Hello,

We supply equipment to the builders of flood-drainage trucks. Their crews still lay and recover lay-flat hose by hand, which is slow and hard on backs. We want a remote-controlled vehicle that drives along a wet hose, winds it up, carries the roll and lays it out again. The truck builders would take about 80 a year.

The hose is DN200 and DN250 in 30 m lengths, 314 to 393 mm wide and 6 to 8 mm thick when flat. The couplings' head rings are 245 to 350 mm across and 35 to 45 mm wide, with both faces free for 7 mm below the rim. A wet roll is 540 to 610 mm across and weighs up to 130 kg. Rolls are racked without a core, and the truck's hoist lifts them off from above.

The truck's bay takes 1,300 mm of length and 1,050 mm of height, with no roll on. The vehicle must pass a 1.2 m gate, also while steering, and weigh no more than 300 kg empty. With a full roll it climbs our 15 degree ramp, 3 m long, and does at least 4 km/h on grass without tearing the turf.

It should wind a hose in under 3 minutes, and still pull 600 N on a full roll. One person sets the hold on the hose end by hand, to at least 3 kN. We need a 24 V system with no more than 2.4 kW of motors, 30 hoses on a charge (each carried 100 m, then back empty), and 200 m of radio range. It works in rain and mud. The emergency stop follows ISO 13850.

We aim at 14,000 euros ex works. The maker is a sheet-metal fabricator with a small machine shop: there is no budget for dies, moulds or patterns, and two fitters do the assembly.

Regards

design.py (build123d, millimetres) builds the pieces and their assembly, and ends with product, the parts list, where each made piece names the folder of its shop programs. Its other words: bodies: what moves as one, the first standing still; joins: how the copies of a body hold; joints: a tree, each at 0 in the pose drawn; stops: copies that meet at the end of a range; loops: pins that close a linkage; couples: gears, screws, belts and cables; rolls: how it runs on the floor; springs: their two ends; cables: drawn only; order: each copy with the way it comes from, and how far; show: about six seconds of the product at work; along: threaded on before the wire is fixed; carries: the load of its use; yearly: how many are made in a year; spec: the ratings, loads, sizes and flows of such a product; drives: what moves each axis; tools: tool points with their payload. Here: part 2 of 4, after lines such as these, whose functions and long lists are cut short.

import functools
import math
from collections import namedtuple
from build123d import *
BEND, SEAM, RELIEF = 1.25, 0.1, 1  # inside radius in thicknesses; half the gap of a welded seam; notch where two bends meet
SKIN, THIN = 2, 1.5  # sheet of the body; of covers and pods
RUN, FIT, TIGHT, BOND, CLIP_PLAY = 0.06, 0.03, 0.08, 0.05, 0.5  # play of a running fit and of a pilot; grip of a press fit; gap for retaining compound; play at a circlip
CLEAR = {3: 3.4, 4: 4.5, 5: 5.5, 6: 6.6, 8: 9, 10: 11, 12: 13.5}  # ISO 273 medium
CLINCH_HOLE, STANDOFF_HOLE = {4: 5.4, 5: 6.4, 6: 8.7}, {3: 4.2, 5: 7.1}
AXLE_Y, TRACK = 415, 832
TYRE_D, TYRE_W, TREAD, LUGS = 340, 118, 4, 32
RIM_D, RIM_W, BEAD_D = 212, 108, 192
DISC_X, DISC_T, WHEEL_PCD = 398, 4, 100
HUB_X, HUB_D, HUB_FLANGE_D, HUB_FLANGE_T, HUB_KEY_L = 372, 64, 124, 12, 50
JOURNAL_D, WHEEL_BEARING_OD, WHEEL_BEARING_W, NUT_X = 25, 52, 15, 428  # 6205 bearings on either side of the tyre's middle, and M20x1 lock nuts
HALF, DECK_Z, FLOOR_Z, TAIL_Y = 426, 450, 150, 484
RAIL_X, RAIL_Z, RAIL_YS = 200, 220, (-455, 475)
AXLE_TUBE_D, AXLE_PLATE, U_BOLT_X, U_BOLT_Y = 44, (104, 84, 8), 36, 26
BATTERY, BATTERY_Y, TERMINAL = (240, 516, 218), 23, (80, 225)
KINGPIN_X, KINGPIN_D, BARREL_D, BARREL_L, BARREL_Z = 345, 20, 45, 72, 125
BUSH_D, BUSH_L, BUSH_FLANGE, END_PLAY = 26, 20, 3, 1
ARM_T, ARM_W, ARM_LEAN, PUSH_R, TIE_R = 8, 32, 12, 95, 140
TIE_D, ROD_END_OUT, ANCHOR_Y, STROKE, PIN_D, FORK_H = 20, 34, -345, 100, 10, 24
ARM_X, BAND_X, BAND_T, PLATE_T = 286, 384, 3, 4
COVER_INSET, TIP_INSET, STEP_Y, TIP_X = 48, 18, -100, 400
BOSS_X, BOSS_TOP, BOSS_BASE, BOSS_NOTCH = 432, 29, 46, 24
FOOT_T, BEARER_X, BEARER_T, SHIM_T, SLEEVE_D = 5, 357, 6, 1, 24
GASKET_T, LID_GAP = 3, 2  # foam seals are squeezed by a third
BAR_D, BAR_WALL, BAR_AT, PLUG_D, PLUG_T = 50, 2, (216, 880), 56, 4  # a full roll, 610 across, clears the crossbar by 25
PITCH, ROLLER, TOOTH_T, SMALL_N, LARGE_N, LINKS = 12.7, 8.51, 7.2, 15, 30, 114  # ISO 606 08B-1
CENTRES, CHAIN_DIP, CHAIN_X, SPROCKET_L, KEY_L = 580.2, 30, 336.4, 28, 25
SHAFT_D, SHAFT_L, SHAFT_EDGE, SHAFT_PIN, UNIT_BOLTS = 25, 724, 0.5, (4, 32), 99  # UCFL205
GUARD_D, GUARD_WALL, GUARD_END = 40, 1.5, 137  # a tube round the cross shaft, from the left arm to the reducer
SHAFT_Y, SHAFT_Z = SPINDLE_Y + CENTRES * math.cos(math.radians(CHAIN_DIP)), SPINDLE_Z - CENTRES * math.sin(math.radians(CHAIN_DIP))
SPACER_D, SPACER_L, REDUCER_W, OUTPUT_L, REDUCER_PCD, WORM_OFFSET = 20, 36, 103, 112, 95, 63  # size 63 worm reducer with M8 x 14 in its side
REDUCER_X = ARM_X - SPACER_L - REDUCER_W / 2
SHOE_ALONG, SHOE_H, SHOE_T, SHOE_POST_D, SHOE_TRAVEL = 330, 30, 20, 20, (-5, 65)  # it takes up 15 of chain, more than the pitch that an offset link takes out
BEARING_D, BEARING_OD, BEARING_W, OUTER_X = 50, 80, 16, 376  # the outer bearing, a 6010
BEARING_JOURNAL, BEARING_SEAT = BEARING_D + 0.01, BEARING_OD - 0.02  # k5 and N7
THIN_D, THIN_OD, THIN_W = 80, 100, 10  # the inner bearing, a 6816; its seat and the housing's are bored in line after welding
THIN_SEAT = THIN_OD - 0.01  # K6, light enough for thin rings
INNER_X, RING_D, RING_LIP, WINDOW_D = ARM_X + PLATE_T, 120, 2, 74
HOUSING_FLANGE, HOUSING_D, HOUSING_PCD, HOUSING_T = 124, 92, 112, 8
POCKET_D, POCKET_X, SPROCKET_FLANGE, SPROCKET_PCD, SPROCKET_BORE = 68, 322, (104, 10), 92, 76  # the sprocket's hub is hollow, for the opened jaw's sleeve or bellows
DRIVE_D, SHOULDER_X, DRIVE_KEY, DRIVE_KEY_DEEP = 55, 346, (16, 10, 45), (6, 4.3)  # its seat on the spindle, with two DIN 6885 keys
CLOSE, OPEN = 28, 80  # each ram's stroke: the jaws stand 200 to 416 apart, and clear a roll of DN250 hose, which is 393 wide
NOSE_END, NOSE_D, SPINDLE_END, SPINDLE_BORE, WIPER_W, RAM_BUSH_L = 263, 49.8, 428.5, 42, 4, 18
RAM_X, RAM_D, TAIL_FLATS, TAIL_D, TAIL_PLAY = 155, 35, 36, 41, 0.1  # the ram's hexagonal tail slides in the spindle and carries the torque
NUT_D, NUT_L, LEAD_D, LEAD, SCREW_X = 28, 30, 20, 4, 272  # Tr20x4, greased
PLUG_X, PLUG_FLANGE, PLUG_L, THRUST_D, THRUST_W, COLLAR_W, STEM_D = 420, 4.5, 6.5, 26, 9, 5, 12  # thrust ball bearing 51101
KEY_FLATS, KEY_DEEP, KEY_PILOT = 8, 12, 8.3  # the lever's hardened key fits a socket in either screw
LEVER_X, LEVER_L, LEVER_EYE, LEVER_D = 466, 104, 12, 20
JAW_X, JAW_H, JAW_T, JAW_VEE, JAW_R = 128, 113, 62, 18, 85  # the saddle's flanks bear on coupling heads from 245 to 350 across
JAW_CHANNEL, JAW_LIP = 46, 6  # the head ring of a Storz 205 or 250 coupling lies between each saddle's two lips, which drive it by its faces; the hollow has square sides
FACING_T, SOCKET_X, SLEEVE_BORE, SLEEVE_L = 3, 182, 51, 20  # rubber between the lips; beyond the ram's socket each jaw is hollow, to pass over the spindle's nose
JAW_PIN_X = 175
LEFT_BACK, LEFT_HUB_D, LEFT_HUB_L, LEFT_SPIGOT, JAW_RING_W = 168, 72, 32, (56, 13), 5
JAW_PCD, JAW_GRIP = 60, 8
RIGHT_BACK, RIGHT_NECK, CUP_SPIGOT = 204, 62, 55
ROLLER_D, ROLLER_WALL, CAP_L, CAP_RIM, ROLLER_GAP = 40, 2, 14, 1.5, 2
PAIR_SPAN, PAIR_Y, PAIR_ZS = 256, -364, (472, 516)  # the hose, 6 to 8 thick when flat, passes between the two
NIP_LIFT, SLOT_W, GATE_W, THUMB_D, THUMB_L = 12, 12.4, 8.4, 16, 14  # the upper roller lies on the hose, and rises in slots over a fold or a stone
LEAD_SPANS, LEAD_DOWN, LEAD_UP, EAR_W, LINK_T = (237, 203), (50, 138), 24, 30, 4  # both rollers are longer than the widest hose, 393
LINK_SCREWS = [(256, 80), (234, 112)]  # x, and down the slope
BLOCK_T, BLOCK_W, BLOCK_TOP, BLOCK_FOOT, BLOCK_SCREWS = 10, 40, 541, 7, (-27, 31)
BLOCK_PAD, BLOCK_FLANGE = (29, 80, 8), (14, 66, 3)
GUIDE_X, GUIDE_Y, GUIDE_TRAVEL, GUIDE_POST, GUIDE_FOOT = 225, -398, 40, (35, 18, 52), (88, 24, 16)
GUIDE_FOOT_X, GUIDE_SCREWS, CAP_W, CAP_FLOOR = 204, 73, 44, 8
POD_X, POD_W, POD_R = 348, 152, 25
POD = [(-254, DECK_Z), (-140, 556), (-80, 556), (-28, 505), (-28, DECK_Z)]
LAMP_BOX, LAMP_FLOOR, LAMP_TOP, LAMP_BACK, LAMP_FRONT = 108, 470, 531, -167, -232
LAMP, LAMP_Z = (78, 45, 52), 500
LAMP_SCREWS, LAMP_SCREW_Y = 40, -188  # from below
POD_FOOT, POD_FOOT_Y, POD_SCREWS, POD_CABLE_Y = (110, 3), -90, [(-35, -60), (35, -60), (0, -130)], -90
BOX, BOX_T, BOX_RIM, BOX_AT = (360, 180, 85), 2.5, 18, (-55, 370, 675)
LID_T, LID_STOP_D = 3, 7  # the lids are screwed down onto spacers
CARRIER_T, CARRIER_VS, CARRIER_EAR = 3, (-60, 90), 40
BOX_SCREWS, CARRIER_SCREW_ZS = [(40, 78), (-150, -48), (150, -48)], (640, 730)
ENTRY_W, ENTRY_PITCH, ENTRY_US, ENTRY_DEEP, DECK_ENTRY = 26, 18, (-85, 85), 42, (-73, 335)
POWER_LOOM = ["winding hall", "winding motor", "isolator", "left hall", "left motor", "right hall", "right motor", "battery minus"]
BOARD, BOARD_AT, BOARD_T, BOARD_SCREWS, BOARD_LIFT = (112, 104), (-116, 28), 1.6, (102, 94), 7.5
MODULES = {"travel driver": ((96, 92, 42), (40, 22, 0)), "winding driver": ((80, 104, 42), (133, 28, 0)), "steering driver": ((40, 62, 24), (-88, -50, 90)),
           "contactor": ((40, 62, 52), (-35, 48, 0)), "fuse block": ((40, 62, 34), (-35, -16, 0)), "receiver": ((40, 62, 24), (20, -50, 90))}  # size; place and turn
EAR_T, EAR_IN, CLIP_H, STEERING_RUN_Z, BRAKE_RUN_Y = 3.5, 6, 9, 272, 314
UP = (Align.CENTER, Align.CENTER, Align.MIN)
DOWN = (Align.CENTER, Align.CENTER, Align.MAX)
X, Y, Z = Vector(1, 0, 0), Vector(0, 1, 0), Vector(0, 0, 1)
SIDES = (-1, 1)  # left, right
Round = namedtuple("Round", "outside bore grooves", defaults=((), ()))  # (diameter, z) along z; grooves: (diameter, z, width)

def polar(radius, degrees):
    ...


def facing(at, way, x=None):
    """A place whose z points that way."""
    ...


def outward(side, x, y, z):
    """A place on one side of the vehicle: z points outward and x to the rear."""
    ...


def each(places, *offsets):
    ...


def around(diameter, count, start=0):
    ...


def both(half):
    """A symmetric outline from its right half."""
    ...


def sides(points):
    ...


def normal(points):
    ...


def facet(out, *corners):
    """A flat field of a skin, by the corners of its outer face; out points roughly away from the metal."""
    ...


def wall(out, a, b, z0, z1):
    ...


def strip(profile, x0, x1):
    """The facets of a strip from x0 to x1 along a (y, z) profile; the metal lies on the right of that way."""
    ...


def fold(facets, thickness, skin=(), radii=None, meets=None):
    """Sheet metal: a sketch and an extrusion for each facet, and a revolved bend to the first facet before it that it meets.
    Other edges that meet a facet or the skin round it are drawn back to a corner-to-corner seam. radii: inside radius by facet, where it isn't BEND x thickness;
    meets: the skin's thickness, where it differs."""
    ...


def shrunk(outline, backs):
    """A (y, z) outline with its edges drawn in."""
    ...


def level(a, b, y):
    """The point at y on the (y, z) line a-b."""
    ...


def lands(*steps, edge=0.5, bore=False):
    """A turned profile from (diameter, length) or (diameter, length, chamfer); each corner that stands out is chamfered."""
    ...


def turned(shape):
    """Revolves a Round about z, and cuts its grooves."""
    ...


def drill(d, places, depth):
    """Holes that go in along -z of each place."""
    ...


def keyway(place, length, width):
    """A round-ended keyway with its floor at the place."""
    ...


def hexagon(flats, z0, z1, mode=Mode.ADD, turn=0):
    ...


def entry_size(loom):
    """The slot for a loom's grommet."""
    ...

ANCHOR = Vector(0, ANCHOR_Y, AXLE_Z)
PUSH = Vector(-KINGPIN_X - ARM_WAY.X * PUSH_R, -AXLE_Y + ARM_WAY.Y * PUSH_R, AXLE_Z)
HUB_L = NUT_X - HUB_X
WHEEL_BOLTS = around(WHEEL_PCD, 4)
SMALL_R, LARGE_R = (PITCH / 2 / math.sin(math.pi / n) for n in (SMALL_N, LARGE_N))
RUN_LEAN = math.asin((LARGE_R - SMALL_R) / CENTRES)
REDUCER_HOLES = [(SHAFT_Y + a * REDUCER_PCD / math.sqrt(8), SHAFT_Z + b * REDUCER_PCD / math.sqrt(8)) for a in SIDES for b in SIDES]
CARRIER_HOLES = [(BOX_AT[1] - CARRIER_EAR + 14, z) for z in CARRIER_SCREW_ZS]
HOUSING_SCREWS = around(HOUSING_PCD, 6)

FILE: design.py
def make_clamp_boss():
    """z is the spindle's axis; the notched side looks to -x."""
    high, t, b = BOSS_X - TIP_X, BOSS_TOP, BOSS_BASE
    top = [(t, t, high), (-t, t, high), (-t, -t, high), (t, -t, high)]
    base = [(t + 2, b, 0.8), (-b, b, 0.8), (-b, -b, 0.8), (t + 2, -b, 0.8)]
    flanks = [facet(Vector(p) + Vector(q), p, q, s, r) for (p, q), (r, s) in zip(sides(top), sides(base))]
    with BuildPart() as boss:
        fold([facet(Z, *top), *flanks], THIN)
        drill(STEM_D + 8, [Pos(0, 0, high)], THIN)
        with BuildSketch(Plane(facing((-b, 0, 0.8), normal(flanks[1]), Y))):
            RectangleRounded(2 * BOSS_NOTCH, BOSS_NOTCH, 3)
        extrude(amount=-THIN, mode=Mode.SUBTRACT)
    return boss.part


BAR_L = 2 * (ARM_X - PLUG_T)
BAR_PLUG = Round(lands((BAR_D - 2 * BAR_WALL - 0.5, 20, 1), (PLUG_D, PLUG_T)), lands((10, 20 + PLUG_T, 0), bore=True))


def make_crossbar():
    with BuildPart() as bar:
        Cylinder(BAR_D / 2, BAR_L)
        Hole(BAR_D / 2 - BAR_WALL)
    return bar.part


def make_crossbar_plug():
    with BuildPart() as plug:
        turned(BAR_PLUG)
    return plug.part


# ---------------------------------------------------------------- winding drive and jaws; z runs outward along the spindle

THIN_X, FLANGE_X = INNER_X + RING_LIP, CHAIN_X - TOOTH_T / 2
HOUSING_X = BEARER_X + SHIM_T + 1
HOUSING_L = OUTER_X + BEARING_W + 3 - HOUSING_X
SMALL_KEY_X, SHAFT_PIN_X = FLANGE_X + SPROCKET_L / 2, REDUCER_X - OUTPUT_L / 2 - SHAFT_PIN[0] / 2
SHAFT_KEYS = [(-SMALL_KEY_X, KEY_L), (REDUCER_X, 50), (SMALL_KEY_X, KEY_L)]  # place and length
GUARD_L = INNER_X - 1 + GUARD_END
SHOE_X = CHAIN_X - SHOE_T / 2
HEX_X, COLLAR_X = NOSE_END + WIPER_W + RAM_BUSH_L, PLUG_X - THRUST_W - COLLAR_W  # the ram's tail stops on the bush when shut, its nut on the collar when open
TAIL_X, RAM_END, RAM_NUT_X, RAM_FLOOR = HEX_X + CLOSE, PLUG_X - OPEN - 0.5, COLLAR_X - OPEN - NUT_L, SCREW_X - OPEN - 2
STEM_CLIP_X = PLUG_X + PLUG_L + 1.5 + 0.3
KEY_X, SOCKET_FLATS, SOCKET_DEEP = BOSS_X - KEY_DEEP, KEY_FLATS + 0.1, KEY_DEEP + 3
KEY_BAR_L = LEVER_X + LEVER_D / 2 - KEY_X


def ring_shape(seat=THIN_SEAT):
    return Round(lands((RING_D, RING_LIP + THIN_W - 1)), lands((THIN_OD - 5, RING_LIP, 0), (seat, THIN_W - 1, 0.7 + (THIN_SEAT - seat) / 2), bore=True))


HOUSING = Round(lands((THIN_OD - FIT, BEARER_T - 1), (HOUSING_FLANGE, HOUSING_T), (HOUSING_D, HOUSING_L - BEARER_T + 1 - HOUSING_T)),
                lands((BEARING_OD + 3, OUTER_X - HOUSING_X - 1), (BEARING_SEAT, BEARING_W + 1), (72, 3), bore=True))
SPROCKET_HUB = Round(lands((THIN_D - FIT, THIN_W), (THIN_D + 6, FLANGE_X - SPROCKET_FLANGE[1] - THIN_X - THIN_W), SPROCKET_FLANGE, (SPROCKET_BORE - FIT, SHOULDER_X - FLANGE_X)),
                     lands((POCKET_D, POCKET_X - THIN_X, 1), (DRIVE_D, SHOULDER_X - POCKET_X, 1), bore=True))
SPINDLE = Round(lands((NOSE_D, POCKET_X - NOSE_END, 0.7), (DRIVE_D - FIT, SHOULDER_X - POCKET_X, 1), (62, OUTER_X - 4 - SHOULDER_X), (58, 4), (BEARING_JOURNAL, BEARING_W), (BEARING_D - 2, SPINDLE_END - OUTER_X - BEARING_W)),
                lands((SPINDLE_BORE, HEX_X - NOSE_END), (TAIL_FLATS, PLUG_X - HEX_X, 0), (SPINDLE_BORE, SPINDLE_END - PLUG_X), bore=True), [(44.5, PLUG_X + PLUG_FLANGE - NOSE_END, 1.85)])
RAM_BUSH = Round(lands((SPINDLE_BORE - BOND, RAM_BUSH_L)), lands((RAM_D, RAM_BUSH_L), bore=True))
END_PLUG = Round(lands((SPINDLE_BORE - FIT, PLUG_FLANGE, 0.3), (28, PLUG_L - PLUG_FLANGE, 0.3)), lands((STEM_D, PLUG_L, 0), bore=True))
RAM = Round(lands((RAM_D - RUN, TAIL_X - RAM_X, 1.5), (TAIL_D, RAM_END - TAIL_X, 1)), lands((0, RAM_FLOOR - RAM_X), (LEAD_D + 1, RAM_NUT_X - RAM_FLOOR), (NUT_D, RAM_END - RAM_NUT_X), bore=True))
RAM_NUT = Round(lands((NUT_D - BOND, NUT_L, 1)), lands((LEAD_D, NUT_L, 0), bore=True))
CLAMP_SCREW = Round(lands((LEAD_D, COLLAR_X - SCREW_X, 2.5), (THRUST_D, COLLAR_W), (STEM_D - FIT, BOSS_X - COLLAR_X - COLLAR_W)), grooves=[(15, COLLAR_X - SCREW_X - 8, 8), (11.5, STEM_CLIP_X - SCREW_X, 1.1)])
LEVER = Round(lands((LEVER_D, 46, 1.5), (16, LEVER_L - 46, 2)))
SPACER = Round(lands((SPACER_D, SPACER_L)), lands((CLEAR[8], SPACER_L, 0), bore=True))
SHOE_POST = Round(lands((SHOE_POST_D + TIGHT, SHOE_T, 1), (28, BEARER_X - SHOE_X - SHOE_T)), lands((8, BEARER_X - SHOE_X, 0), bore=True))
JAW_HUB = Round(lands((LEFT_HUB_D, LEFT_HUB_L, 2), LEFT_SPIGOT), lands((RAM_D, SOCKET_X - LEFT_BACK), (SLEEVE_BORE, LEFT_BACK + LEFT_HUB_L + LEFT_SPIGOT[1] - SOCKET_X), bore=True))
JAW_RING = Round(lands((66, JAW_RING_W, 1)), lands((LEFT_SPIGOT[0] - TIGHT, JAW_RING_W, 0.7), bore=True))
JAW_CUP = Round(lands((CUP_SPIGOT - BOND, SLEEVE_L), (57, 10), (64, 26, 1.5)), lands((SLEEVE_BORE, SLEEVE_L + 36), bore=True))
JAW_SCREWS = [Pos(polar(JAW_PCD / 2, 90 * s + 30 * n)) for s in SIDES for n in SIDES]
SPROCKET_SCREWS = around(SPROCKET_PCD, 6)


def make_bearing_ring():
    with BuildPart() as ring:
        turned(ring_shape())
    return ring.part


def make_bearing_housing():
    with BuildPart() as housing:
        turned(HOUSING)
        drill(CLEAR[6], [Pos(0, 0, BEARER_T - 1 + HOUSING_T) * p for p in HOUSING_SCREWS], HOUSING_T)
    return housing.part


def key_place(floor, z):
    """The floor of a keyway on the +x side of a shaft along z."""
    return facing((floor, 0, z), X, Z)


DRIVE_KEYS = [Rot(0, 0, turn) * key_place(DRIVE_D / 2 - DRIVE_KEY_DEEP[0], POCKET_X + DRIVE_KEY[2] / 2) for turn in (0, 180)]


def make_sprocket_hub():
    with BuildPart() as hub:
        turned(SPROCKET_HUB)
        Box(DRIVE_D + 2 * DRIVE_KEY_DEEP[1], DRIVE_KEY[0], SHOULDER_X - THIN_X, align=UP, mode=Mode.SUBTRACT)
        drill(6, [Pos(0, 0, FLANGE_X - THIN_X) * p for p in SPROCKET_SCREWS], SPROCKET_FLANGE[1])
    return hub.part


def make_spindle():
    with BuildPart() as spindle:
        turned(SPINDLE)
        hexagon(TAIL_FLATS, HEX_X - NOSE_END, PLUG_X - NOSE_END, Mode.SUBTRACT, 30)  # a flat lies under each key
        for place in DRIVE_KEYS:
            keyway(Pos(0, 0, -NOSE_END) * place, DRIVE_KEY[2], DRIVE_KEY[0])
    return spindle.part


def make_ram_bush():
    with BuildPart() as bush:
        turned(RAM_BUSH)
    return bush.part


def make_end_plug():
    with BuildPart() as plug:
        turned(END_PLUG)
    return plug.part


def make_ram():
    with BuildPart() as ram:
        turned(RAM)
        hexagon(TAIL_FLATS - TAIL_PLAY, 0, RAM_END - RAM_X, Mode.INTERSECT, 30)
        drill(PIN_D, [facing((RAM_D / 2, 0, JAW_PIN_X - RAM_X), X)], RAM_D)
    return ram.part


def make_ram_nut():
    with BuildPart() as nut:
        turned(RAM_NUT)
    return nut.part


def make_clamp_screw():
    """It ends flush with the boss, so nothing that turns stands out once the lever is pulled off."""
    end = BOSS_X - SCREW_X
    with BuildPart() as screw:
        turned(CLAMP_SCREW)
        drill(KEY_PILOT, [Pos(0, 0, end)], SOCKET_DEEP)
        hexagon(SOCKET_FLATS, end - KEY_DEEP, end, Mode.SUBTRACT)
    return screw.part


def make_clamp_lever():
    with BuildPart() as lever:
        turned(LEVER)
        drill(KEY_PILOT, [facing((LEVER_D / 2, 0, LEVER_EYE), X)], LEVER_D)
        with BuildSketch(Plane.YZ.shift_origin((0, 0, LEVER_EYE))):
            RegularPolygon((KEY_FLATS - TIGHT) / 2, 6, major_radius=False)
        extrude(amount=LEVER_D / 2, both=True, mode=Mode.SUBTRACT)
    return lever.part


def make_lever_key():
    with BuildPart() as key:
        hexagon(KEY_FLATS, 0, KEY_BAR_L)
    return key.part


def make_cross_shaft():
    """Drawn bar h9. It is pushed in until its cross pin meets the reducer."""
    with BuildPart() as shaft:
        Cylinder((SHAFT_D - FIT) / 2, SHAFT_L)
        chamfer(shaft.edges().filter_by(GeomType.CIRCLE), SHAFT_EDGE)
        for x, length in SHAFT_KEYS:
            keyway(key_place(SHAFT_D / 2 - 4, x), length, 8)
        drill(SHAFT_PIN[0], [facing((0, SHAFT_D / 2, SHAFT_PIN_X), Y)], SHAFT_D)
    return shaft.part


def make_shaft_guard():
    with BuildPart() as guard:
        Cylinder(GUARD_D / 2, GUARD_L)
        Hole(GUARD_D / 2 - GUARD_WALL)
    return guard.part


def make_spacer():
    with BuildPart() as spacer:
        turned(SPACER)
    return spacer.part


def make_chain_shoe():
    with BuildPart() as shoe:
        with BuildSketch() as outline:
            Polygon((-36, 10 - SHOE_H), (-14, -SHOE_H), (14, -SHOE_H), (36, 10 - SHOE_H), (16, 22), (-16, 22), align=None)
            fillet(outline.vertices(), 8)
            Circle(SHOE_POST_D / 2, mode=Mode.SUBTRACT)
        extrude(amount=SHOE_T)
    return shoe.part


def make_shoe_post():
    with BuildPart() as post:
        turned(SHOE_POST)
    return post.part


VEE_DEEP = JAW_H / 2 * math.tan(math.radians(JAW_VEE))
FACING_BACK, FLOOR_BACK = (deep / math.cos(math.radians(JAW_VEE)) for deep in (JAW_LIP, JAW_LIP + FACING_T))


def saddle(*back):
    """A jaw's outline, z along the spindle and y up: the edge of its lips, and a back through these (y, z) of its upper half."""
    with BuildSketch(mode=Mode.PRIVATE) as outline:
        Polygon((0, VEE_DEEP), *both([(JAW_H / 2, 0), *back]), align=None)
        fillet(outline.vertices().filter_by_position(Axis.Y, -1, 1), 1)
        fillet(outline.vertices().filter_by_position(Axis.Y, back[0][1] - 1, back[-1][1] - 1), 12)
        fillet(outline.vertices().filter_by_position(Axis.X, -1, 1), JAW_R)
    return Plane.YZ * outline.sketch


def saddle_channel():
    """The room between a saddle's lips, down to the floor that the rubber lies on."""
    with BuildSketch(mode=Mode.PRIVATE) as outline:
        Polygon((0, VEE_DEEP + FLOOR_BACK), *both([(-JAW_H / 2, FLOOR_BACK), (-JAW_H / 2, 0)]), align=None)
        fillet(outline.vertices().filter_by_position(Axis.X, -1, 1), JAW_R + JAW_LIP + FACING_T)
    return Plane.YZ * outline.sketch


def make_jaw_facing():
    """Rubber beds the coupling's head in the channel, and keeps the clamp tight."""
    edge = JAW_H / 2 - 1.5
    low = VEE_DEEP * (1 - 2 * edge / JAW_H)
    with BuildPart() as rubber:
        fold(strip([(edge, low), (0, VEE_DEEP), (-edge, low)], 0.5 - JAW_CHANNEL / 2, JAW_CHANNEL / 2 - 0.5), FACING_T, radii={1: JAW_R + JAW_LIP})
    return rubber.part


def make_left_jaw():
    back = LEFT_BACK - JAW_X
    with BuildPart() as jaw:
        extrude(saddle((JAW_H / 2, 24), (LEFT_HUB_D / 2 + 3, back)), JAW_T / 2, both=True)
        extrude(saddle_channel(), JAW_CHANNEL / 2, both=True, mode=Mode.SUBTRACT)
        drill(RAM_D, [Pos(0, 0, back)], LEFT_BACK - RAM_X)
        drill(CLEAR[6], [Pos(0, 0, back) * p for p in JAW_SCREWS], back)
        drill(11, [p * Rot(180, 0, 0) for p in JAW_SCREWS], back - JAW_GRIP)
    return jaw.part


def make_right_jaw():
    back = RIGHT_BACK - JAW_X
    with BuildPart() as jaw:
        extrude(saddle((JAW_H / 2, 38), (RIGHT_NECK / 2 + 3, 62), (RIGHT_NECK / 2 - 1, back)), JAW_T / 2, both=True)
        extrude(saddle_channel(), JAW_CHANNEL / 2, both=True, mode=Mode.SUBTRACT)
        drill(RAM_D, [Pos(0, 0, back)], RIGHT_BACK - RAM_X)
        drill(CUP_SPIGOT, [Pos(0, 0, back)], RIGHT_BACK - SOCKET_X)
        drill(PIN_D, [facing((JAW_T / 2, 0, JAW_PIN_X - JAW_X), X)], JAW_T)
    return jaw.part


def make_jaw_hub():
    with BuildPart() as hub:
        turned(JAW_HUB)
        drill(PIN_D, [facing((LEFT_HUB_D / 2, 0, JAW_PIN_X - LEFT_BACK), X)], LEFT_HUB_D)
        drill(6, [p * Rot(180, 0, 0) for p in JAW_SCREWS], 12)
        drill(5, [p * Rot(180, 0, 0) for p in JAW_SCREWS], 16)
    return hub.part


def make_jaw_ring():
    with BuildPart() as ring:
        turned(JAW_RING)
    return ring.part


def make_jaw_cup():
    with BuildPart() as cup:
        turned(JAW_CUP)
    return cup.part


# ---------------------------------------------------------------- rollers and guides

ROLLER_BORE = ROLLER_D - 2 * ROLLER_WALL
CAP_SEAT = ROLLER_BORE + 0.6
ROLLER_CAP = Round(lands((CAP_SEAT + 0.1, CAP_L), (ROLLER_D, CAP_RIM, 0.3)), lands((22, CAP_L + CAP_RIM - 8), (28 - TIGHT, 8), bore=True, edge=0.3))  # 6001 seat
ROLLERS = {"pair": (PAIR_SPAN, BLOCK_T), "upper": (LEAD_SPANS[0], LINK_T), "lower": (LEAD_SPANS[1], LINK_T)}  # half span, and thickness of the mount


def tube_length(which):
    return 2 * (ROLLERS[which][0] - ROLLER_GAP - CAP_RIM)


def axle_shape(which):
    span, mount = ROLLERS[which]
    journal, stud = 8 + ROLLER_GAP, mount + 8
    return Round(lands((8, stud, 1), (12, journal, 0.3), (14, 2 * (span - journal), 0.3), (12, journal, 0.3), (8, stud, 1)), grooves=[(6.2, stud - 2.5, 2.5), (6.2, stud + 2 * span, 2.5)])


def tube_shape(which):
    length, seat = tube_length(which), (CAP_SEAT, CAP_L + 1, 0.4)
    return Round(lands((ROLLER_D, length, 0)), lands(seat, (ROLLER_BORE, length - 2 * seat[1], 0), seat, bore=True))


def make_roller_tube(which):
    with BuildPart() as tube:
        turned(tube_shape(which))
    return tube.part


def make_roller_cap():
    with BuildPart() as cap:
        turned(ROLLER_CAP)
    return cap.part


def make_roller_axle(which):
    with BuildPart() as axle:
        turned(axle_shape(which))
    return axle.part


BLOCK_Z = DECK_Z + BLOCK_PAD[2]


def make_end_block():
    """Drawn flat: x to the rear, y up from its pad."""
    low, high = (z - BLOCK_Z for z in PAIR_ZS)
    front, rear, half = BLOCK_SCREWS[0] - 7, BLOCK_SCREWS[1] + 9, BLOCK_W / 2
    shoulder = BLOCK_TOP - BLOCK_Z - half
    with BuildPart() as block:
        with BuildSketch():
            with BuildLine():
                Polyline((half, shoulder), (half, BLOCK_FOOT + 12), (half + 5, BLOCK_FOOT), (rear, BLOCK_FOOT), (rear, 0), (front, 0), (front, BLOCK_FOOT), (-half, BLOCK_FOOT), (-half, shoulder))
                ThreePointArc((-half, shoulder), (0, shoulder + half), (half, shoulder))
            make_face()
            with Locations((0, low)):
                Circle(GATE_W / 2, mode=Mode.SUBTRACT)
            with Locations((0, high + NIP_LIFT / 2)):
                SlotCenterToCenter(NIP_LIFT + 12 - SLOT_W, SLOT_W, rotation=90, mode=Mode.SUBTRACT)
            with Locations((0, high + NIP_LIFT)):  # with its thumb nuts backed off, the upper roller lifts out to the rear, to let a coupling by
                Rectangle(BLOCK_W, GATE_W, align=(Align.MIN, Align.CENTER), mode=Mode.SUBTRACT)
        extrude(amount=BLOCK_T / 2, both=True)
        drill(CLEAR[5], [facing((x, BLOCK_FOOT, 0), Y) for x in BLOCK_SCREWS], BLOCK_FOOT)
    return block.part


def make_block_flange():
    """The block's foot, which spreads outward on the pad."""
    with BuildPart() as flange:
        with BuildSketch() as outline:
            with Locations((BLOCK_T / 2, sum(BLOCK_SCREWS) / 2 + 2)):
                Rectangle(*BLOCK_FLANGE[:2], align=(Align.MIN, Align.CENTER))
            fillet(outline.vertices().group_by(Axis.X)[-1], 10)
        extrude(amount=BLOCK_FLANGE[2])
    return flange.part


THUMB_NUT = Round(lands((12, BLOCK_T + 0.5), (THUMB_D, THUMB_L, 1)), lands((8, BLOCK_T + 0.5 + THUMB_L, 0), bore=True))


def make_thumb_nut():
    """Its collar rides in the block's slot, and is too thick for the gate; its head is knurled."""
    with BuildPart() as nut:
        turned(THUMB_NUT)
    return nut.part


def make_block_pad():
    with BuildPart() as pad:
        with BuildSketch() as outline:
            with Locations((-BLOCK_T / 2 - 1, sum(BLOCK_SCREWS) / 2 + 2)):
                Rectangle(*BLOCK_PAD[:2], align=(Align.MIN, Align.CENTER))
            fillet(outline.vertices().group_by(Axis.X)[-1], 12)
            with Locations([(0, y) for y in BLOCK_SCREWS]):
                Circle(CLEAR[5] / 2, mode=Mode.SUBTRACT)
        extrude(amount=BLOCK_PAD[2])
    return pad.part


@functools.cache
def make_link():
    """Lies on the nose's slope, with an ear for each lead-in roller."""
    (xa, xb), (a, b), half = LEAD_SPANS, LEAD_DOWN, EAR_W / 2
    outline = [(xa, a - half), (xa, a + half), (xa + 11, a + half), (xa + 11, a + half + 5), (xb + 11, b - half - 5), (xb + 11, b - half), (xb, b - half), (xb, b + half), (xb + 14, b + half), (xa + 33, a + 38), (xa + 33, a - half)]
    ears = [wall(-X, (x, -down + half), (x, -down - half), 0, LEAD_UP + half) for x, down in zip(LEAD_SPANS, LEAD_DOWN)]
    with BuildPart() as link:
        fold([facet(-Z, *((x, -down, 0) for x, down in outline)), *ears], LINK_T)
        fillet(link.edges().filter_by(Axis.X).group_by(Axis.Z)[-1], half - 1)
        drill(8.4, [facing((x, -down, LEAD_UP), -X) for x, down in zip(LEAD_SPANS, LEAD_DOWN)], LINK_T)
        drill(CLEAR[5], [Pos(x, -down, LINK_T) for x, down in LINK_SCREWS], LINK_T)
    return link.part


GUIDE_SLOT_X, NUT_SLOT = GUIDE_X - GUIDE_TRAVEL / 2 - GUIDE_FOOT_X, (GUIDE_TRAVEL + 4, 10.4, 7)
CAP_Z = DECK_Z + GUIDE_FOOT[2] + GUIDE_POST[2]


def make_guide_foot():
    with BuildPart() as foot:
        with BuildSketch():
            RectangleRounded(*GUIDE_FOOT[:2], 6)
        extrude(amount=GUIDE_FOOT[2])
        chamfer(foot.edges().group_by(Axis.Z)[-1], 1.5)
        with BuildSketch(Plane((GUIDE_SLOT_X, 0, 0))):
            SlotCenterToCenter(GUIDE_TRAVEL - 0.6, CLEAR[6])
        extrude(amount=GUIDE_FOOT[2], mode=Mode.SUBTRACT)
        with BuildSketch(Plane((GUIDE_SLOT_X, 0, 0))):  # holds the nut
            SlotCenterToCenter(*NUT_SLOT[:2])
        extrude(amount=NUT_SLOT[2], mode=Mode.SUBTRACT)
        drill(5, [facing((s * GUIDE_SCREWS / 2, 0, 0), -Z) for s in SIDES], 9)
        drill(4.2, [facing((s * GUIDE_SCREWS / 2, 0, 0), -Z) for s in SIDES], 12)
    return foot.part


def make_guide_post():
    with BuildPart() as post:
        with BuildSketch():
            RectangleRounded(*GUIDE_POST[:2], 3)
            Circle(CLEAR[6] / 2, mode=Mode.SUBTRACT)
        extrude(amount=GUIDE_POST[2])
    return post.part


def make_guide_cap():
    """Sits on the post and arches over the upper roller, with room for its lift."""
    centre, front = Vector(PAIR_Y - GUIDE_Y, PAIR_ZS[1] + NIP_LIFT - CAP_Z), -GUIDE_POST[1] / 2 - 1
    inner, outer = ROLLER_D / 2 + 2, ROLLER_D / 2 + 6
    root = centre + polar(inner, 180)
    with BuildPart() as cap:
        with BuildSketch(Plane.YZ):
            with BuildLine():
                Polyline(centre + polar(outer, 110), (front + 4, 18), (front, 14), (front, 0), (root.X, 0), root)
                RadiusArc(root, centre + polar(inner, 75), inner)
                Line(centre + polar(inner, 75), centre + polar(outer, 75))
                RadiusArc(centre + polar(outer, 75), centre + polar(outer, 110), -outer)
            make_face()
        extrude(amount=CAP_W / 2, both=True)
        drill(CLEAR[6], [Pos(0, 0, CAP_FLOOR)], CAP_FLOOR)
        drill(11, [Pos(0, 0, centre.Y + outer)], centre.Y + outer - CAP_FLOOR)
    return cap.part


# ---------------------------------------------------------------- lamp pods; x runs from the pod's middle

POD_IN = POD_W / 2 - THIN - SEAM


def make_pod_shell():
    facets = strip(POD, -POD_W / 2, POD_W / 2)
    low, top = (Vector(0, *level(*POD[:2], y)) for y in (LAMP_FRONT - 0.8, LAMP_BACK + 0.2))
    with BuildPart() as shell:
        fold(facets, THIN, [facet(-Z, *both([(POD_W / 2, *POD[0]), (POD_W / 2, *POD[-1])]))], dict.fromkeys((1, 2, 3), POD_R))
        with BuildSketch(Plane(facing((low + top) / 2, normal(facets[0]), X))):
            Rectangle(LAMP_BOX + 2 * SEAM, (top - low).length)
        extrude(amount=-THIN, mode=Mode.SUBTRACT)
    return shell.part


def make_pod_side():
    """Drawn flat: x to the rear, y up."""
    with BuildPart() as side:
        with BuildSketch() as outline:
            Polygon(*shrunk(POD, [THIN + SEAM] * 4 + [0]), align=None)
            fillet(outline.vertices().filter_by_position(Axis.Y, DECK_Z + 1, 2 * DECK_Z), POD_R - SEAM)
        extrude(amount=THIN / 2, both=True)
    return side.part


def make_pod_foot():
    with BuildPart() as foot:
        with BuildSketch():
            with Locations((0, POD_FOOT_Y)):
                Rectangle(2 * POD_IN, POD_FOOT[0])
            with Locations(POD_SCREWS):
                Circle(CLINCH_HOLE[6] / 2, mode=Mode.SUBTRACT)
            with Locations((0, POD_CABLE_Y)):
                Circle(12, mode=Mode.SUBTRACT)
        extrude(amount=POD_FOOT[1])
    return foot.part

LAMP_FEET = [facing((s * LAMP_SCREWS / 2, LAMP_SCREW_Y, LAMP_FLOOR), -Z) for s in SIDES]


def lamp_holes():
    """For the lamp's screws in the floor, and its lead in the back."""
    drill(CLEAR[5], LAMP_FEET, 2 * THIN)
    drill(12, [facing((0, LAMP_BACK, LAMP_Z), Y)], 2 * THIN)


def make_lamp_box():
    half = LAMP_BOX / 2
    with BuildPart() as box:
        fold([wall(Y, (-half, LAMP_BACK), (half, LAMP_BACK), LAMP_FLOOR, LAMP_TOP), facet(-Z, *both([(half, LAMP_BACK, LAMP_FLOOR), (half, LAMP_FRONT, LAMP_FLOOR)])),
              *(wall(X * s, (s * half, LAMP_BACK), (s * half, LAMP_FRONT), LAMP_FLOOR, LAMP_TOP) for s in SIDES)], THIN)
        lamp_holes()
    return box.part


def make_lamp_hood():
    half, back, floor = LAMP_BOX / 2 - THIN - 2, LAMP_BACK - THIN, LAMP_FLOOR + THIN
    with BuildPart() as hood:
        fold([facet(Z, *both([(half, back, LAMP_TOP + 2), (half + 5, back - 10, LAMP_TOP + 2), (half + 5, LAMP_FRONT - 3, LAMP_TOP + 2)])), wall(Y, (-half, back), (half, back), floor, LAMP_TOP + 2),
              facet(-Z, *both([(half, back, floor), (half, LAMP_SCREW_Y - 10, floor)]))], THIN)
        lamp_holes()
    return hood.part


# ---------------------------------------------------------------- control box; z points to the rear, y up

IN_BOX = facing(BOX_AT, Y, -X)
LID = (BOX[0] + 2 * BOX_RIM, BOX[1] + 2 * BOX_RIM)
LID_SCREWS = [Pos(u * (BOX[0] / 2 - 20), v * (BOX[1] / 2 + BOX_RIM - 7)) for u in (-1, 0, 1) for v in SIDES] + [Pos(u * (BOX[0] / 2 + BOX_RIM - 7), 0) for u in SIDES]
BOARD_HOLES = [Pos(u * BOARD_SCREWS[0] / 2, v * BOARD_SCREWS[1] / 2) for u in SIDES for v in SIDES]
ENTRIES = [facing((u, -BOX[1] / 2, ENTRY_DEEP), -Y, -X) for u in ENTRY_US]
MODULE_ATS = {name: Pos(u, v) * Rot(0, 0, turn) for name, (_, (u, v, turn)) in MODULES.items()}
EARS = {name: [(s * (w / 2 - EAR_IN) * (w > 40), -s * (h / 2 - EAR_IN)) for s in SIDES] for name, ((w, h, _), _) in MODULES.items()}
STUDS = {"travel driver": [(16 * n - 40, -24) for n in range(6)], "winding driver": [(u, -30) for u in (-28, -10, 10, 28)], "contactor": [(11 * s, 0) for s in SIDES],
         "fuse block": [(11 * s, 11 * n) for n in SIDES for s in SIDES]}
CARRIER_NUTS = [IN_BOX * Pos(*p) for p in BOX_SCREWS] + [outward(s, ARM_X, *p) for s in SIDES for p in CARRIER_HOLES]
UNIT_SCREWS = [MODULE_ATS[name] * Pos(*ear) for name, ears in EARS.items() for ear in ears]


def make_control_box():  # its corner seams and the holes in its floor are closed with sealant
    floor = [(u * BOX[0] / 2, v * BOX[1] / 2) for u, v in ((1, 1), (-1, 1), (-1, -1), (1, -1))]
    walls, rims = [], []
    for a, b in sides(floor):
        out = (Vector(a) + Vector(b)).normalized()
        walls.append(wall(out, a, b, 0, BOX[2] - BOX_T))
        rim = [Vector(*p, BOX[2] - BOX_T) for p in (a, b)]
        rims.append(facet(-Z, *rim, *(p + Vector(math.copysign(BOX_RIM, p.X), math.copysign(BOX_RIM, p.Y)) for p in rim[::-1])))
    with BuildPart() as box:
        fold([facet(-Z, *floor), *walls, *rims], BOX_T)
        drill(CLEAR[6], [Pos(*p, BOX_T) for p in BOX_SCREWS], BOX_T)
        drill(CLINCH_HOLE[4], [Pos(0, 0, BOX_T) * p for p in UNIT_SCREWS] + [Pos(0, 0, BOX[2]) * p for p in LID_SCREWS], BOX_T)
        drill(STANDOFF_HOLE[3], [Pos(*BOARD_AT, BOX_T) * p for p in BOARD_HOLES], BOX_T)
        with BuildSketch(*map(Plane, ENTRIES)):
            SlotOverall(*entry_size(POWER_LOOM))
        extrude(amount=-BOX_T, mode=Mode.SUBTRACT)
    return box.part


def make_box_gasket():
    with BuildPart() as gasket:
        with BuildSketch():
            RectangleRounded(*LID, 6)
            RectangleRounded(*BOX[:2], 3, mode=Mode.SUBTRACT)
            with Locations(LID_SCREWS):
                Circle(LID_STOP_D / 2 + 0.2, mode=Mode.SUBTRACT)
        extrude(amount=GASKET_T)
    return gasket.part


def make_box_lid():
    with BuildPart() as lid:
        with BuildSketch():
            RectangleRounded(*LID, 6)
            with Locations(LID_SCREWS):
                Circle(CLEAR[4] / 2, mode=Mode.SUBTRACT)
        extrude(amount=LID_T)
    return lid.part


def make_box_carrier():
    low, top = (BOX_AT[2] + v for v in CARRIER_VS)
    with BuildPart() as carrier:
        fold([wall(Y, (-ARM_X, BOX_AT[1]), (ARM_X, BOX_AT[1]), low, top), *(wall(X * s, (s * ARM_X, BOX_AT[1]), (s * ARM_X, BOX_AT[1] - CARRIER_EAR), low, top) for s in SIDES)], CARRIER_T)
        drill(CLINCH_HOLE[6], CARRIER_NUTS, CARRIER_T)
        drill(10, each([IN_BOX], *UNIT_SCREWS), CARRIER_T)
    return carrier.part


def make_controller_board():
    with BuildPart() as board:
        with BuildSketch():
            Rectangle(*BOARD)
            with Locations(BOARD_HOLES):
                Circle(1.6, mode=Mode.SUBTRACT)
        extrude(amount=BOARD_T)
    return board.part


# ---------------------------------------------------------------- bought: standard parts

CAP_HEAD = {3: (5.5, 2.5), 4: (7, 3), 5: (8.5, 4), 6: (10, 5), 8: (13, 6), 10: (16, 8), 12: (18, 10)}  # ISO 4762: head, key
BUTTON_HEAD = {4: (7.6, 2.2, 2.5), 5: (9.5, 2.75, 3), 6: (10.5, 3.3, 4)}  # ISO 7380: head, height, key
HEXAGON = {6: (10, 5.2, 0), 8: (13, 6.8, 9.2), 12: (18, 10.8, 14.4)}  # nuts: flats, height, height with a nylon insert
HEX_HEAD = {10: (16, 6.4), 12: (18, 7.5)}  # ISO 4017
WASHER = {6: (6.4, 12, 1.6), 8: (8.4, 16, 1.6), 12: (13, 24, 2.5)}  # ISO 7089
CLINCH = {4: (7.9, 2), 5: (8.7, 2), 6: (11, 4)}


def shank(d, length):
    return [(d - 1, -length), (d, 0.5 - length), (d, 0)]


def make_cap_screw(d, length):
    head, key = CAP_HEAD[d]
    with BuildPart() as screw:
        turned(Round([*shank(d, length), (head, 0), (head, 0.9 * d), (0.9 * head, d)]))
        hexagon(key, 0.45 * d, d, Mode.SUBTRACT)
    return screw.part


def make_button_screw(d, length):
    head, high, key = BUTTON_HEAD[d]
    with BuildPart() as screw:
        turned(Round([*shank(d, length), (head, 0), (head, 0.15 * high), (0.9 * head, 0.4 * high), (0.7 * head, 0.75 * high), (0.45 * head, high)]))
        hexagon(key, 0.4 * high, high, Mode.SUBTRACT)
    return screw.part


def make_hex_bolt(d, length):
    with BuildPart() as bolt:
        turned(Round(shank(d, length)))
        hexagon(HEX_HEAD[d][0], 0, HEX_HEAD[d][1])
    return bolt.part


def make_set_screw(d, length):
    with BuildPart() as screw:
        turned(Round(shank(d, length)))
        hexagon(d / 2, -0.4 * d, 0, Mode.SUBTRACT)
    return screw.part


def make_nut(d, high=None, locking=False):
    flats, usual, whole = HEXAGON[d]
    with BuildPart() as nut:
        hexagon(flats, 0, high or usual)
        if locking:
            turned(Round([(0.94 * flats, usual), (0.8 * flats, whole)]))
        Hole(d / 2)
    return nut.part


def make_dome_nut():
    with BuildPart() as nut:
        hexagon(13, 0, 6.4)
        Cylinder(6.15, 16, align=UP)
        fillet(nut.edges().group_by(Axis.Z)[-1], 6)
        Cylinder(4, 9.6, align=UP, mode=Mode.SUBTRACT)
    return nut.part


def make_ring(bore, outside, length):
    """A washer, standoff or bearing ring."""
    with BuildPart() as ring:
        Cylinder(outside / 2, length, align=UP)
        Hole(bore / 2)
    return ring.part


def make_clinch_nut(d):
    body, high = CLINCH[d]
    with BuildPart() as nut:
        turned(Round([(CLINCH_HOLE[d], -0.9), (CLINCH_HOLE[d], 0), (body, 0), (body, high)], [(d, -0.9), (d, high)]))
    return nut.part


def make_shaft_nut():
    with BuildPart() as nut:
        turned(Round(lands((32, 9.6, 1.5)), lands((20, 9.6, 0), bore=True)))
        with PolarLocations(16, 4):
            Box(4, 4, 20, mode=Mode.SUBTRACT)
    return nut.part


def make_bearing(bore, outside, width, outer):
    """One ring of a sealed ball bearing; the outer one carries balls and seals."""
    split = bore + 0.32 * (outside - bore)
    with BuildPart() as ring:
        if outer:
            turned(Round(lands((outside, width), edge=0.3), [(0.75 * outside + 0.25 * bore, 0), (0.75 * outside + 0.25 * bore, 0.5), (split + 0.1, 0.5), (split + 0.1, width - 0.5), (0.75 * outside + 0.25 * bore, width - 0.5), (0.75 * outside + 0.25 * bore, width)]))
        else:
            turned(Round(lands((split, width, 0)), lands((bore, width), bore=True)))
    return ring.part


def make_circlip(groove, thickness, width, lug, hole, gap):
    """DIN 471, sprung into its groove; width: opposite the gap."""
    inner, across = groove / 2, gap / 2 + hole
    with BuildPart() as clip:
        with BuildSketch() as flat:
            with Locations((0, 0.2 * width)):
                Circle(inner + 0.8 * width)
            with Locations([(s * across, -0.6 * inner) for s in SIDES]):
                Rectangle(2 * hole, inner + lug, align=(Align.CENTER, Align.MAX))
            Circle(inner + lug, mode=Mode.INTERSECT)
            Circle(inner, mode=Mode.SUBTRACT)
            Rectangle(gap, inner + 2 * lug, align=(Align.CENTER, Align.MAX), mode=Mode.SUBTRACT)
            fillet(flat.vertices(), 0.15 * width)
            with Locations([(s * across, -math.sqrt((inner + lug - hole) ** 2 - across**2)) for s in SIDES]):
                Circle(hole / 2, mode=Mode.SUBTRACT)
        extrude(amount=thickness)
    return clip.part


def make_bore_circlip(groove, thickness, width, lug, hole, gap):
    """DIN 472."""
    outer, across = groove / 2, gap / 2 + hole
    turn = math.asin(across / (outer - lug + hole))
    with BuildPart() as clip:
        with BuildSketch() as flat:
            Circle(outer + width)
            with Locations((0, -0.2 * width)):
                Circle(outer - 0.8 * width, mode=Mode.SUBTRACT)
            with Locations(Rot(0, 0, math.degrees(turn)) * Pos(-gap / 4, -outer)):
                Rectangle(2 * hole + gap / 2, 2 * lug)
            mirror(about=Plane.YZ)
            Circle(outer, mode=Mode.INTERSECT)
            Rectangle(gap, groove, align=(Align.CENTER, Align.MAX), mode=Mode.SUBTRACT)
            fillet(flat.vertices(), 0.2 * width)
            with Locations([(s * across, -across / math.tan(turn)) for s in SIDES]):
                Circle(hole / 2, mode=Mode.SUBTRACT)
        extrude(amount=thickness)
    return clip.part


def make_key(width, high, length):
    with BuildPart() as key:
        with BuildSketch():
            SlotOverall(length, width)
        extrude(amount=high)
    return key.part


def make_spring_pin(d, length, taper):
    """ISO 8752, heavy duty."""
    with BuildPart() as pin:
        with Locations((0, 0, -length / 2)):
            Cylinder(d / 2, length)
            chamfer(pin.edges().filter_by(GeomType.CIRCLE), taper, 0.1 * d)
            Cylinder(0.3 * d, length, mode=Mode.SUBTRACT)
        with Locations((0, -d / 2, -length / 2)):
            Box(0.12 * d, d, length, mode=Mode.SUBTRACT)
    return pin.part


def make_kingpin_bush():
    with BuildPart() as bush:
        turned(Round([(BUSH_D - 1, BUSH_FLANGE - BUSH_L), (BUSH_D, BUSH_FLANGE - BUSH_L + 0.5), (BUSH_D, 0), (32, 0), (32, BUSH_FLANGE)], [(KINGPIN_D, BUSH_FLANGE - BUSH_L), (KINGPIN_D, BUSH_FLANGE)]))
    return bush.part


def make_u_bolt():
    with BuildPart() as bolt:
        with BuildLine():
            Line((0, -U_BOLT_Y, 44), (0, -U_BOLT_Y, 0))
            ThreePointArc((0, -U_BOLT_Y, 0), (0, 0, -U_BOLT_Y), (0, U_BOLT_Y, 0))
            Line((0, U_BOLT_Y, 0), (0, U_BOLT_Y, 44))
        with BuildSketch(Plane((0, -U_BOLT_Y, 44))):
            Circle(4)
        sweep()
    return bolt.part


def make_rod_end():
    """The eye lies about z, the M12 stud points to -x."""
    with BuildPart() as body:
        Cylinder(16, 12)
        with Locations(facing((-12, 0, 0), -X)):
            Cylinder(6, 42, align=UP)
        Sphere(11.15, mode=Mode.SUBTRACT)
    return body.part


def make_rod_end_ball():
    with BuildPart() as ball:
        Sphere(11.1)
        Box(24, 24, 16, mode=Mode.INTERSECT)
        Hole(6)
    return ball.part


# ---------------------------------------------------------------- bought: wheels and drives

def make_tyre():
    r, half, bead, flange, lip = TYRE_D / 2, TYRE_W / 2, BEAD_D / 2, RIM_D / 2, RIM_W / 2 - 3
    lugs = [Plane(Rot(0, 0, 360 / LUGS * (k + row / 2 + 0.25)) * Rot(180 * row, 0, 0) * Plane.YZ.offset(r - 24).location) for row in (0, 1) for k in range(LUGS)]
    with BuildPart() as tyre:
        with BuildSketch(Plane.XZ) as crown:
            Polygon(*[(x, s * z) for s in SIDES for x, z in [(r, 20), (r - 4, half - 10), (r - 21, half - 3)][::s]], align=None)
            fillet(crown.vertices().group_by(Axis.X)[1], 9)
        revolve(axis=Axis.Z)
        with BuildSketch(*lugs):
            with Locations((0, 8)):
                RectangleRounded(TYRE_D * math.pi / LUGS - 5.5, TYRE_W, 10, align=(Align.CENTER, Align.MIN))
        extrude(amount=30, mode=Mode.INTERSECT)
        with BuildSketch(Plane.XZ):
            with BuildLine():
                Polyline((bead + 8, 0), (bead + 8, lip - 14), (bead, lip - 14), (bead, lip - 4), (bead + 3, lip), (flange, lip), (flange + 1, lip + 4))
                ThreePointArc((flange + 1, lip + 4), (r - 44, half), (r - 18, half - 5.5))
                ThreePointArc((r - 18, half - 5.5), (r - TREAD - 6, half - 13), (r - TREAD - 2.5, half - 22))
                TangentArc((r - TREAD, 0), (r - TREAD - 2.5, half - 22), tangent=(0, 1))
                mirror(about=Plane.XZ)
            make_face()
        revolve(axis=Axis.Z)
    return tyre.part


def make_rim():
    flange, bead, lip, disc = RIM_D / 2, BEAD_D / 2, RIM_W / 2, DISC_X - TRACK / 2
    tyre_side = [(flange, lip - 3), (bead + 3, lip - 3), (bead, lip - 7), (bead, lip - 17)]
    open_side = [(bead - 2.5, lip - 6), (bead + 2, lip), (flange, lip)]
    section = [*tyre_side, (bead - 7, disc + 8), *((r, -z) for r, z in (tyre_side[::-1] + open_side[::-1])), (bead - 8, disc - 4), (bead - 20, disc), (HUB_D / 2, disc),
               (HUB_D / 2, disc + DISC_T), (bead - 20, disc + DISC_T), (bead - 10, disc + 12), *open_side]
    with BuildPart() as rim:
        revolve(Face(Wire.make_polygon([(r, 0, z) for r, z in section])), Axis.Z)
        with Locations(facing((5 - bead, 0, 22), (0.6, 0, 0.8))):  # the valve
            Cylinder(4, 30, align=UP)
        drill(CLEAR[10], [Pos(0, 0, disc + DISC_T) * p for p in WHEEL_BOLTS], DISC_T)
    return rim.part


def along_x(d, x0, x1, y=0, z=0, mode=Mode.ADD):
    with Locations(facing((x0, y, z), X)):
        Cylinder(d / 2, x1 - x0, align=UP, mode=mode)


PINION, TUBE_END, CASE_X, TRAVEL_MOTOR_L, SHAFT_ROOT = (-20, 115), HUB_X - 8, 40, 96, 21  # of the transaxle: each wheel has a motor, gears and a brake of its own


def make_transaxle():
    with BuildPart() as case:
        with BuildSketch(Plane.YZ):
            Circle(58)
            with Locations(PINION):
                Circle(52)
            make_hull()
        extrude(amount=CASE_X, both=True)
        along_x(AXLE_TUBE_D, -TUBE_END, TUBE_END)
        for s in SIDES:
            with Locations(outward(s, CASE_X, 0, 0)):
                Cone(50, 28, 34, align=UP)
            with Locations(outward(s, TUBE_END, 0, 0)):  # bearing and lip seal
                Cylinder(31, 24, align=DOWN)
            with Locations((s * RAIL_X, 0, 0)):  # seat
                Box(48, 40, AXLE_TUBE_D / 2, align=UP)
        drill(30, [outward(s, TUBE_END, 0, 0) for s in SIDES], TUBE_END - SHAFT_ROOT + 1)
    return case.part


def make_half_shaft():
    with BuildPart() as shaft:
        turned(Round(lands((30 - RUN, HUB_X - SHAFT_ROOT), (JOURNAL_D, HUB_L - 1), (20, 13, 1))))
        keyway(key_place(JOURNAL_D / 2 - 4, HUB_X - SHAFT_ROOT + HUB_L / 2), HUB_KEY_L, 8)
    return shaft.part


def make_motor(d, length):
    """A finned brushless motor, with its terminal box at +x."""
    with BuildPart() as motor:
        with BuildSketch():
            Circle(d / 2 - 5)
            with PolarLocations(d / 2 - 5, 20):
                Rectangle(10, 4)
        extrude(amount=length)
        Cylinder(d / 2, 12, align=UP)
        with Locations((0, 0, length)):
            Cylinder(d / 2, 12, align=DOWN)
        with Locations((d / 2, 0, length / 2)):
            Box(24, 48, 56)
    return motor.part


def make_brake():
    with BuildPart() as brake:
        turned(Round(lands((87, 36, 2), (30, 6))))
        with Locations((0, 52, 20)):  # hand release
            Box(14, 24, 6)
    return brake.part


def make_reducer():
    """The output is z, the worm stands along y at -x."""
    with BuildPart() as case:
        with BuildSketch():
            RectangleRounded(144, 144, 16)
            with Locations((-WORM_OFFSET, 0)):
                RectangleRounded(78, 144, 10)
        extrude(amount=REDUCER_W / 2, both=True)
        with Locations(facing((-WORM_OFFSET, 72, 0), Y)):
            Cylinder(38, 14, align=UP)
        with Locations(facing((-WORM_OFFSET, 95, 0), Y)):
            Cylinder(60, 10, align=DOWN)
        Hole(20.05)
        Cylinder(51, 22.1, mode=Mode.SUBTRACT)
        drill(8, [Pos(y - SHAFT_Y, z - SHAFT_Z, REDUCER_W / 2) for y, z in REDUCER_HOLES], 14)
    return case.part


def make_reducer_output():
    with BuildPart() as hub:
        Cylinder(20, OUTPUT_L)
        Cylinder(50, 22)  # the worm wheel
        Hole(SHAFT_D / 2)
        chamfer(hub.edges().filter_by(GeomType.CIRCLE).group_by(SortBy.RADIUS)[0], 0.5)
        Box(SHAFT_D / 2 + 3.3, 8, 2 * REDUCER_W, align=(Align.MIN, Align.CENTER, Align.CENTER), mode=Mode.SUBTRACT)
    return hub.part


def make_unit_ring():
    with BuildPart() as ring:
        turned(Round(lands((33.7, 34, 0)), lands((SHAFT_D, 34, 1), bore=True)))
    return ring.part


def make_flange_unit():
    with BuildPart() as housing:
        with BuildSketch():
            Circle(34)
            with GridLocations(UNIT_BOLTS, 0, 2, 1):
                Circle(15.5)
            make_hull()
        extrude(amount=14)
        with Locations((0, 0, 14)):
            Cone(32, 31, 13, align=UP)
        Hole(16.9)
        with GridLocations(UNIT_BOLTS, 0, 2, 1):
            Hole(8)
    return housing.part


def plate_wheel(teeth, phase):
    """The teeth are centred on z = 0, with a gap at phase."""
    r = PITCH / 2 / math.sin(math.pi / teeth)
    with BuildSketch(mode=Mode.PRIVATE) as outline:
        Circle(r + 2.6)
        with PolarLocations(r, teeth, phase):
            Circle(0.505 * ROLLER + 0.05, mode=Mode.SUBTRACT)
            Polygon((-1.7, 3.9), (-1.7, -3.9), (4, -6.2), (4, 6.2), align=None, mode=Mode.SUBTRACT)
    extrude(outline.sketch, TOOTH_T / 2, both=True)


SMALL_HUB_D = 45


def make_small_sprocket():
    """The hub points up, and the keyway lies at +x."""
    with BuildPart() as sprocket:
        plate_wheel(SMALL_N, 0)
        Cylinder(SMALL_HUB_D / 2, SPROCKET_L - TOOTH_T / 2, align=UP)
        Hole(SHAFT_D / 2)
        Box(SHAFT_D / 2 + 3.3, 8, 2 * SPROCKET_L, align=(Align.MIN, Align.CENTER, Align.CENTER), mode=Mode.SUBTRACT)
        drill(6, [facing((SMALL_HUB_D / 2, 0, SPROCKET_L / 2), X)], SMALL_HUB_D / 4)
    return sprocket.part


def make_large_sprocket():
    with BuildPart() as sprocket:
        plate_wheel(LARGE_N, CHAIN_DIP)
        Hole(SPROCKET_BORE / 2)
        with Locations(SPROCKET_SCREWS):
            Hole(CLEAR[6] / 2)
    return sprocket.part


def make_chain():
    """The large sprocket is at the origin, the small one along x."""
    wrap, run = LARGE_N * (0.25 + RUN_LEAN / 2 / math.pi), CENTRES * math.cos(RUN_LEAN) / PITCH
    lean = math.degrees(RUN_LEAN)
    pins = [polar(LARGE_R, 180 - 360 * k / LARGE_N) if k < wrap else
            polar(LARGE_R, 90 - lean) + polar((k - wrap) * PITCH, -lean) if k < wrap + run else
            Vector(CENTRES, 0) + polar(SMALL_R, 360 * (LINKS / 2 - k) / SMALL_N) for k in range(LINKS // 2 + 1)]
    pins += [Vector(p.X, -p.Y) for p in pins[-2:0:-1]]
    with BuildPart() as chain:
        with BuildSketch(Plane.XY.offset(3.9), Plane.XY.offset(-7.2)):
            with Locations([Location((a + b) / 2, (0, 0, math.degrees(math.atan2(b.Y - a.Y, b.X - a.X)))) for a, b in sides(pins)]):
                Rectangle(PITCH, 9)
            with Locations(pins):
                Circle(5.9)
        extrude(amount=3.3)
        with Locations(pins):
            Cylinder(ROLLER / 2, 8)
    return chain.part


ACTUATOR_L = (PUSH - ANCHOR).length
ACTUATOR_TUBE = ACTUATOR_L - STROKE / 2 - 50


def fork(x0, x1, pin, slot):
    """An eye of the actuator: a fork with an upright pin hole; slot: from x to x."""
    with Locations(((x0 + x1) / 2, 0, 0)):
        Box(x1 - x0, 26, FORK_H)
    with Locations((sum(slot) / 2, 0, 0)):
        Box(slot[1] - slot[0], 30, ARM_T + 0.4, mode=Mode.SUBTRACT)
    drill(PIN_D, [Pos(pin, 0, FORK_H / 2)], FORK_H)


def make_actuator():
    with BuildPart() as case:
        fork(-13, 24, 0, (-13, 20))
        with BuildSketch(Plane.YZ.offset(24)):
            with Locations((0, 23)):
                SlotCenterToCenter(46, 52, rotation=90)
        extrude(amount=42)
        along_x(38, 66, ACTUATOR_TUBE)
        along_x(46, 66, 156, z=46)
        along_x(25.1, 66, ACTUATOR_TUBE, mode=Mode.SUBTRACT)
    return case.part


def make_actuator_rod():
    with BuildPart() as rod:
        along_x(25, 66 + STROKE / 2 + 2, ACTUATOR_L - 46)
        fork(ACTUATOR_L - 47, ACTUATOR_L + 13, ACTUATOR_L, (ACTUATOR_L - 42, ACTUATOR_L + 13))
    return rod.part


BELLOWS_X = LEFT_BACK + LEFT_HUB_L + JAW_RING_W


def make_bellows():
    """One cuff is stretched over the jaw's hub, the other over the spindle's nose."""
    length, folds, on_hub, on_nose = POCKET_X - BELLOWS_X, 9, LEFT_SPIGOT[0] - 1, NOSE_D - 1
    wave = [(65 if k % 2 else 56, 11 + (length - 19) * k / 2 / folds) for k in range(2 * folds + 1)]
    with BuildPart() as boot:
        turned(Round([(60, 0), (60, 10), *wave, (54, length - 7), (54, length)], [(on_hub, 0), (on_hub, 8), *((d - 3.4, z) for d, z in wave), (on_nose, length - 7), (on_nose, length)]))
    return boot.part


def make_wiper():
    with BuildPart() as wiper:
        turned(Round([(SPINDLE_BORE + 0.2, 0), (SPINDLE_BORE + 0.2, WIPER_W)], [(RAM_D - 0.4, 0), (RAM_D - 0.4, 1), (RAM_D + 2, 2.5), (RAM_D + 2, WIPER_W)]))
    return wiper.part


def make_lock_pin():
    with BuildPart() as pin:
        turned(Round([(8, -JAW_T - 7), (PIN_D - RUN, -JAW_T - 6), (PIN_D - RUN, 0), (24, 0), (28, 3), (28, 22), (25, 24)]))
        with Locations([(s * 4, 0, -JAW_T - 1.6) for s in SIDES]):
            Sphere(1.6)
        add(make_lock_button(), mode=Mode.SUBTRACT)
    return pin.part


def make_lock_button():
    """Its plunger is captive in the pin's head."""
    with BuildPart() as button:
        turned(Round([(12, 13), (12, 16), (7, 16), (7, 24), (20, 24), (20, 29)]))
        fillet(button.edges().group_by(Axis.Z)[-1], 2)
    return button.part


# ---------------------------------------------------------------- bought: electrics

def make_rounded(size, radius, edge=0):
    """A plain case that stands on z = 0."""
    with BuildPart() as case:
        with BuildSketch():
            RectangleRounded(*size[:2], radius)
        extrude(amount=size[2])
        if edge:
            fillet(case.edges().group_by(Axis.Z)[-1], edge)
    return case.part


def make_battery():
    with BuildPart() as battery:
        add(make_rounded(BATTERY, 10, 6))
        with Locations([(s * TERMINAL[0], TERMINAL[1], BATTERY[2]) for s in SIDES]):
            Cylinder(11, 6, align=UP)
        drill(8, [Pos(s * TERMINAL[0], TERMINAL[1], BATTERY[2] + 6) for s in SIDES], 16)
    return battery.part


def make_battery_lug(width, high):
    with BuildPart() as lug:
        with Locations((11 - width / 2, 10, 0)):
            add(make_rounded((width, 44, high), 4))
        Hole(4.25)
    return lug.part


LAMP_FOOT = (0, LAMP_FLOOR + 2 * THIN - LAMP_Z, LAMP_BACK - 2 * THIN - LAMP_SCREW_Y)  # y points up, z forward


def make_lamp():
    with BuildPart() as lamp:
        add(make_rounded((LAMP[0] + 6, LAMP[1] + 4, LAMP[2] - 2), 13))
        with Locations(LAMP_FOOT):
            Box(LAMP_SCREWS + 14, 6, 16, align=(Align.CENTER, Align.MIN, Align.CENTER))
        drill(5, [facing(Vector(LAMP_FOOT) + X * s * LAMP_SCREWS / 2, -Y) for s in SIDES], 10)
    return lamp.part


def make_panel_unit(head):
    """What stands above a panel, (diameter, z), on an M22 barrel."""
    with BuildPart() as unit:
        turned(Round([(21, -16), (22, -15.5), (22, 0), *head]))
    return unit.part


def make_switch_head():
    with BuildPart() as head:
        add(make_rounded((42, 42, 12), 5, 2))
        turned(Round([(21, -16), (22, -15.5), (22, 0)]))
    return head.part


def make_switch_knob():
    with BuildPart() as knob:
        with BuildSketch(Plane.XZ) as side:
            Polygon((-20, 0), (20, 0), (17, 22), (-20, 17), align=None)
            fillet(side.vertices().filter_by_position(Axis.Y, 1, 30), 2)
        extrude(amount=7, both=True)
    return knob.part


def make_contact_block(width, length):
    with BuildPart() as block:
        add(make_rounded((width, width, length), 3))
        Cylinder(11, 16, align=UP, mode=Mode.SUBTRACT)
    return block.part


def make_cable_clip():
    """The cable lies along x."""
    with BuildPart() as clip:
        add(make_rounded((20, 20, 2), 2))
        Box(10, 13, CLIP_H + 6.5, align=UP)
        along_x(8.2, -10, 10, z=CLIP_H, mode=Mode.SUBTRACT)
    return clip.part


def make_gland():  # M12 x 1.5
    with BuildPart() as gland:
        turned(Round([*shank(12, 9), (14, 0), (14, 19), (10, 22)]))
        hexagon(16, 0, 5)
        hexagon(16, 10, 17)
        Hole(2.5)
    return gland.part
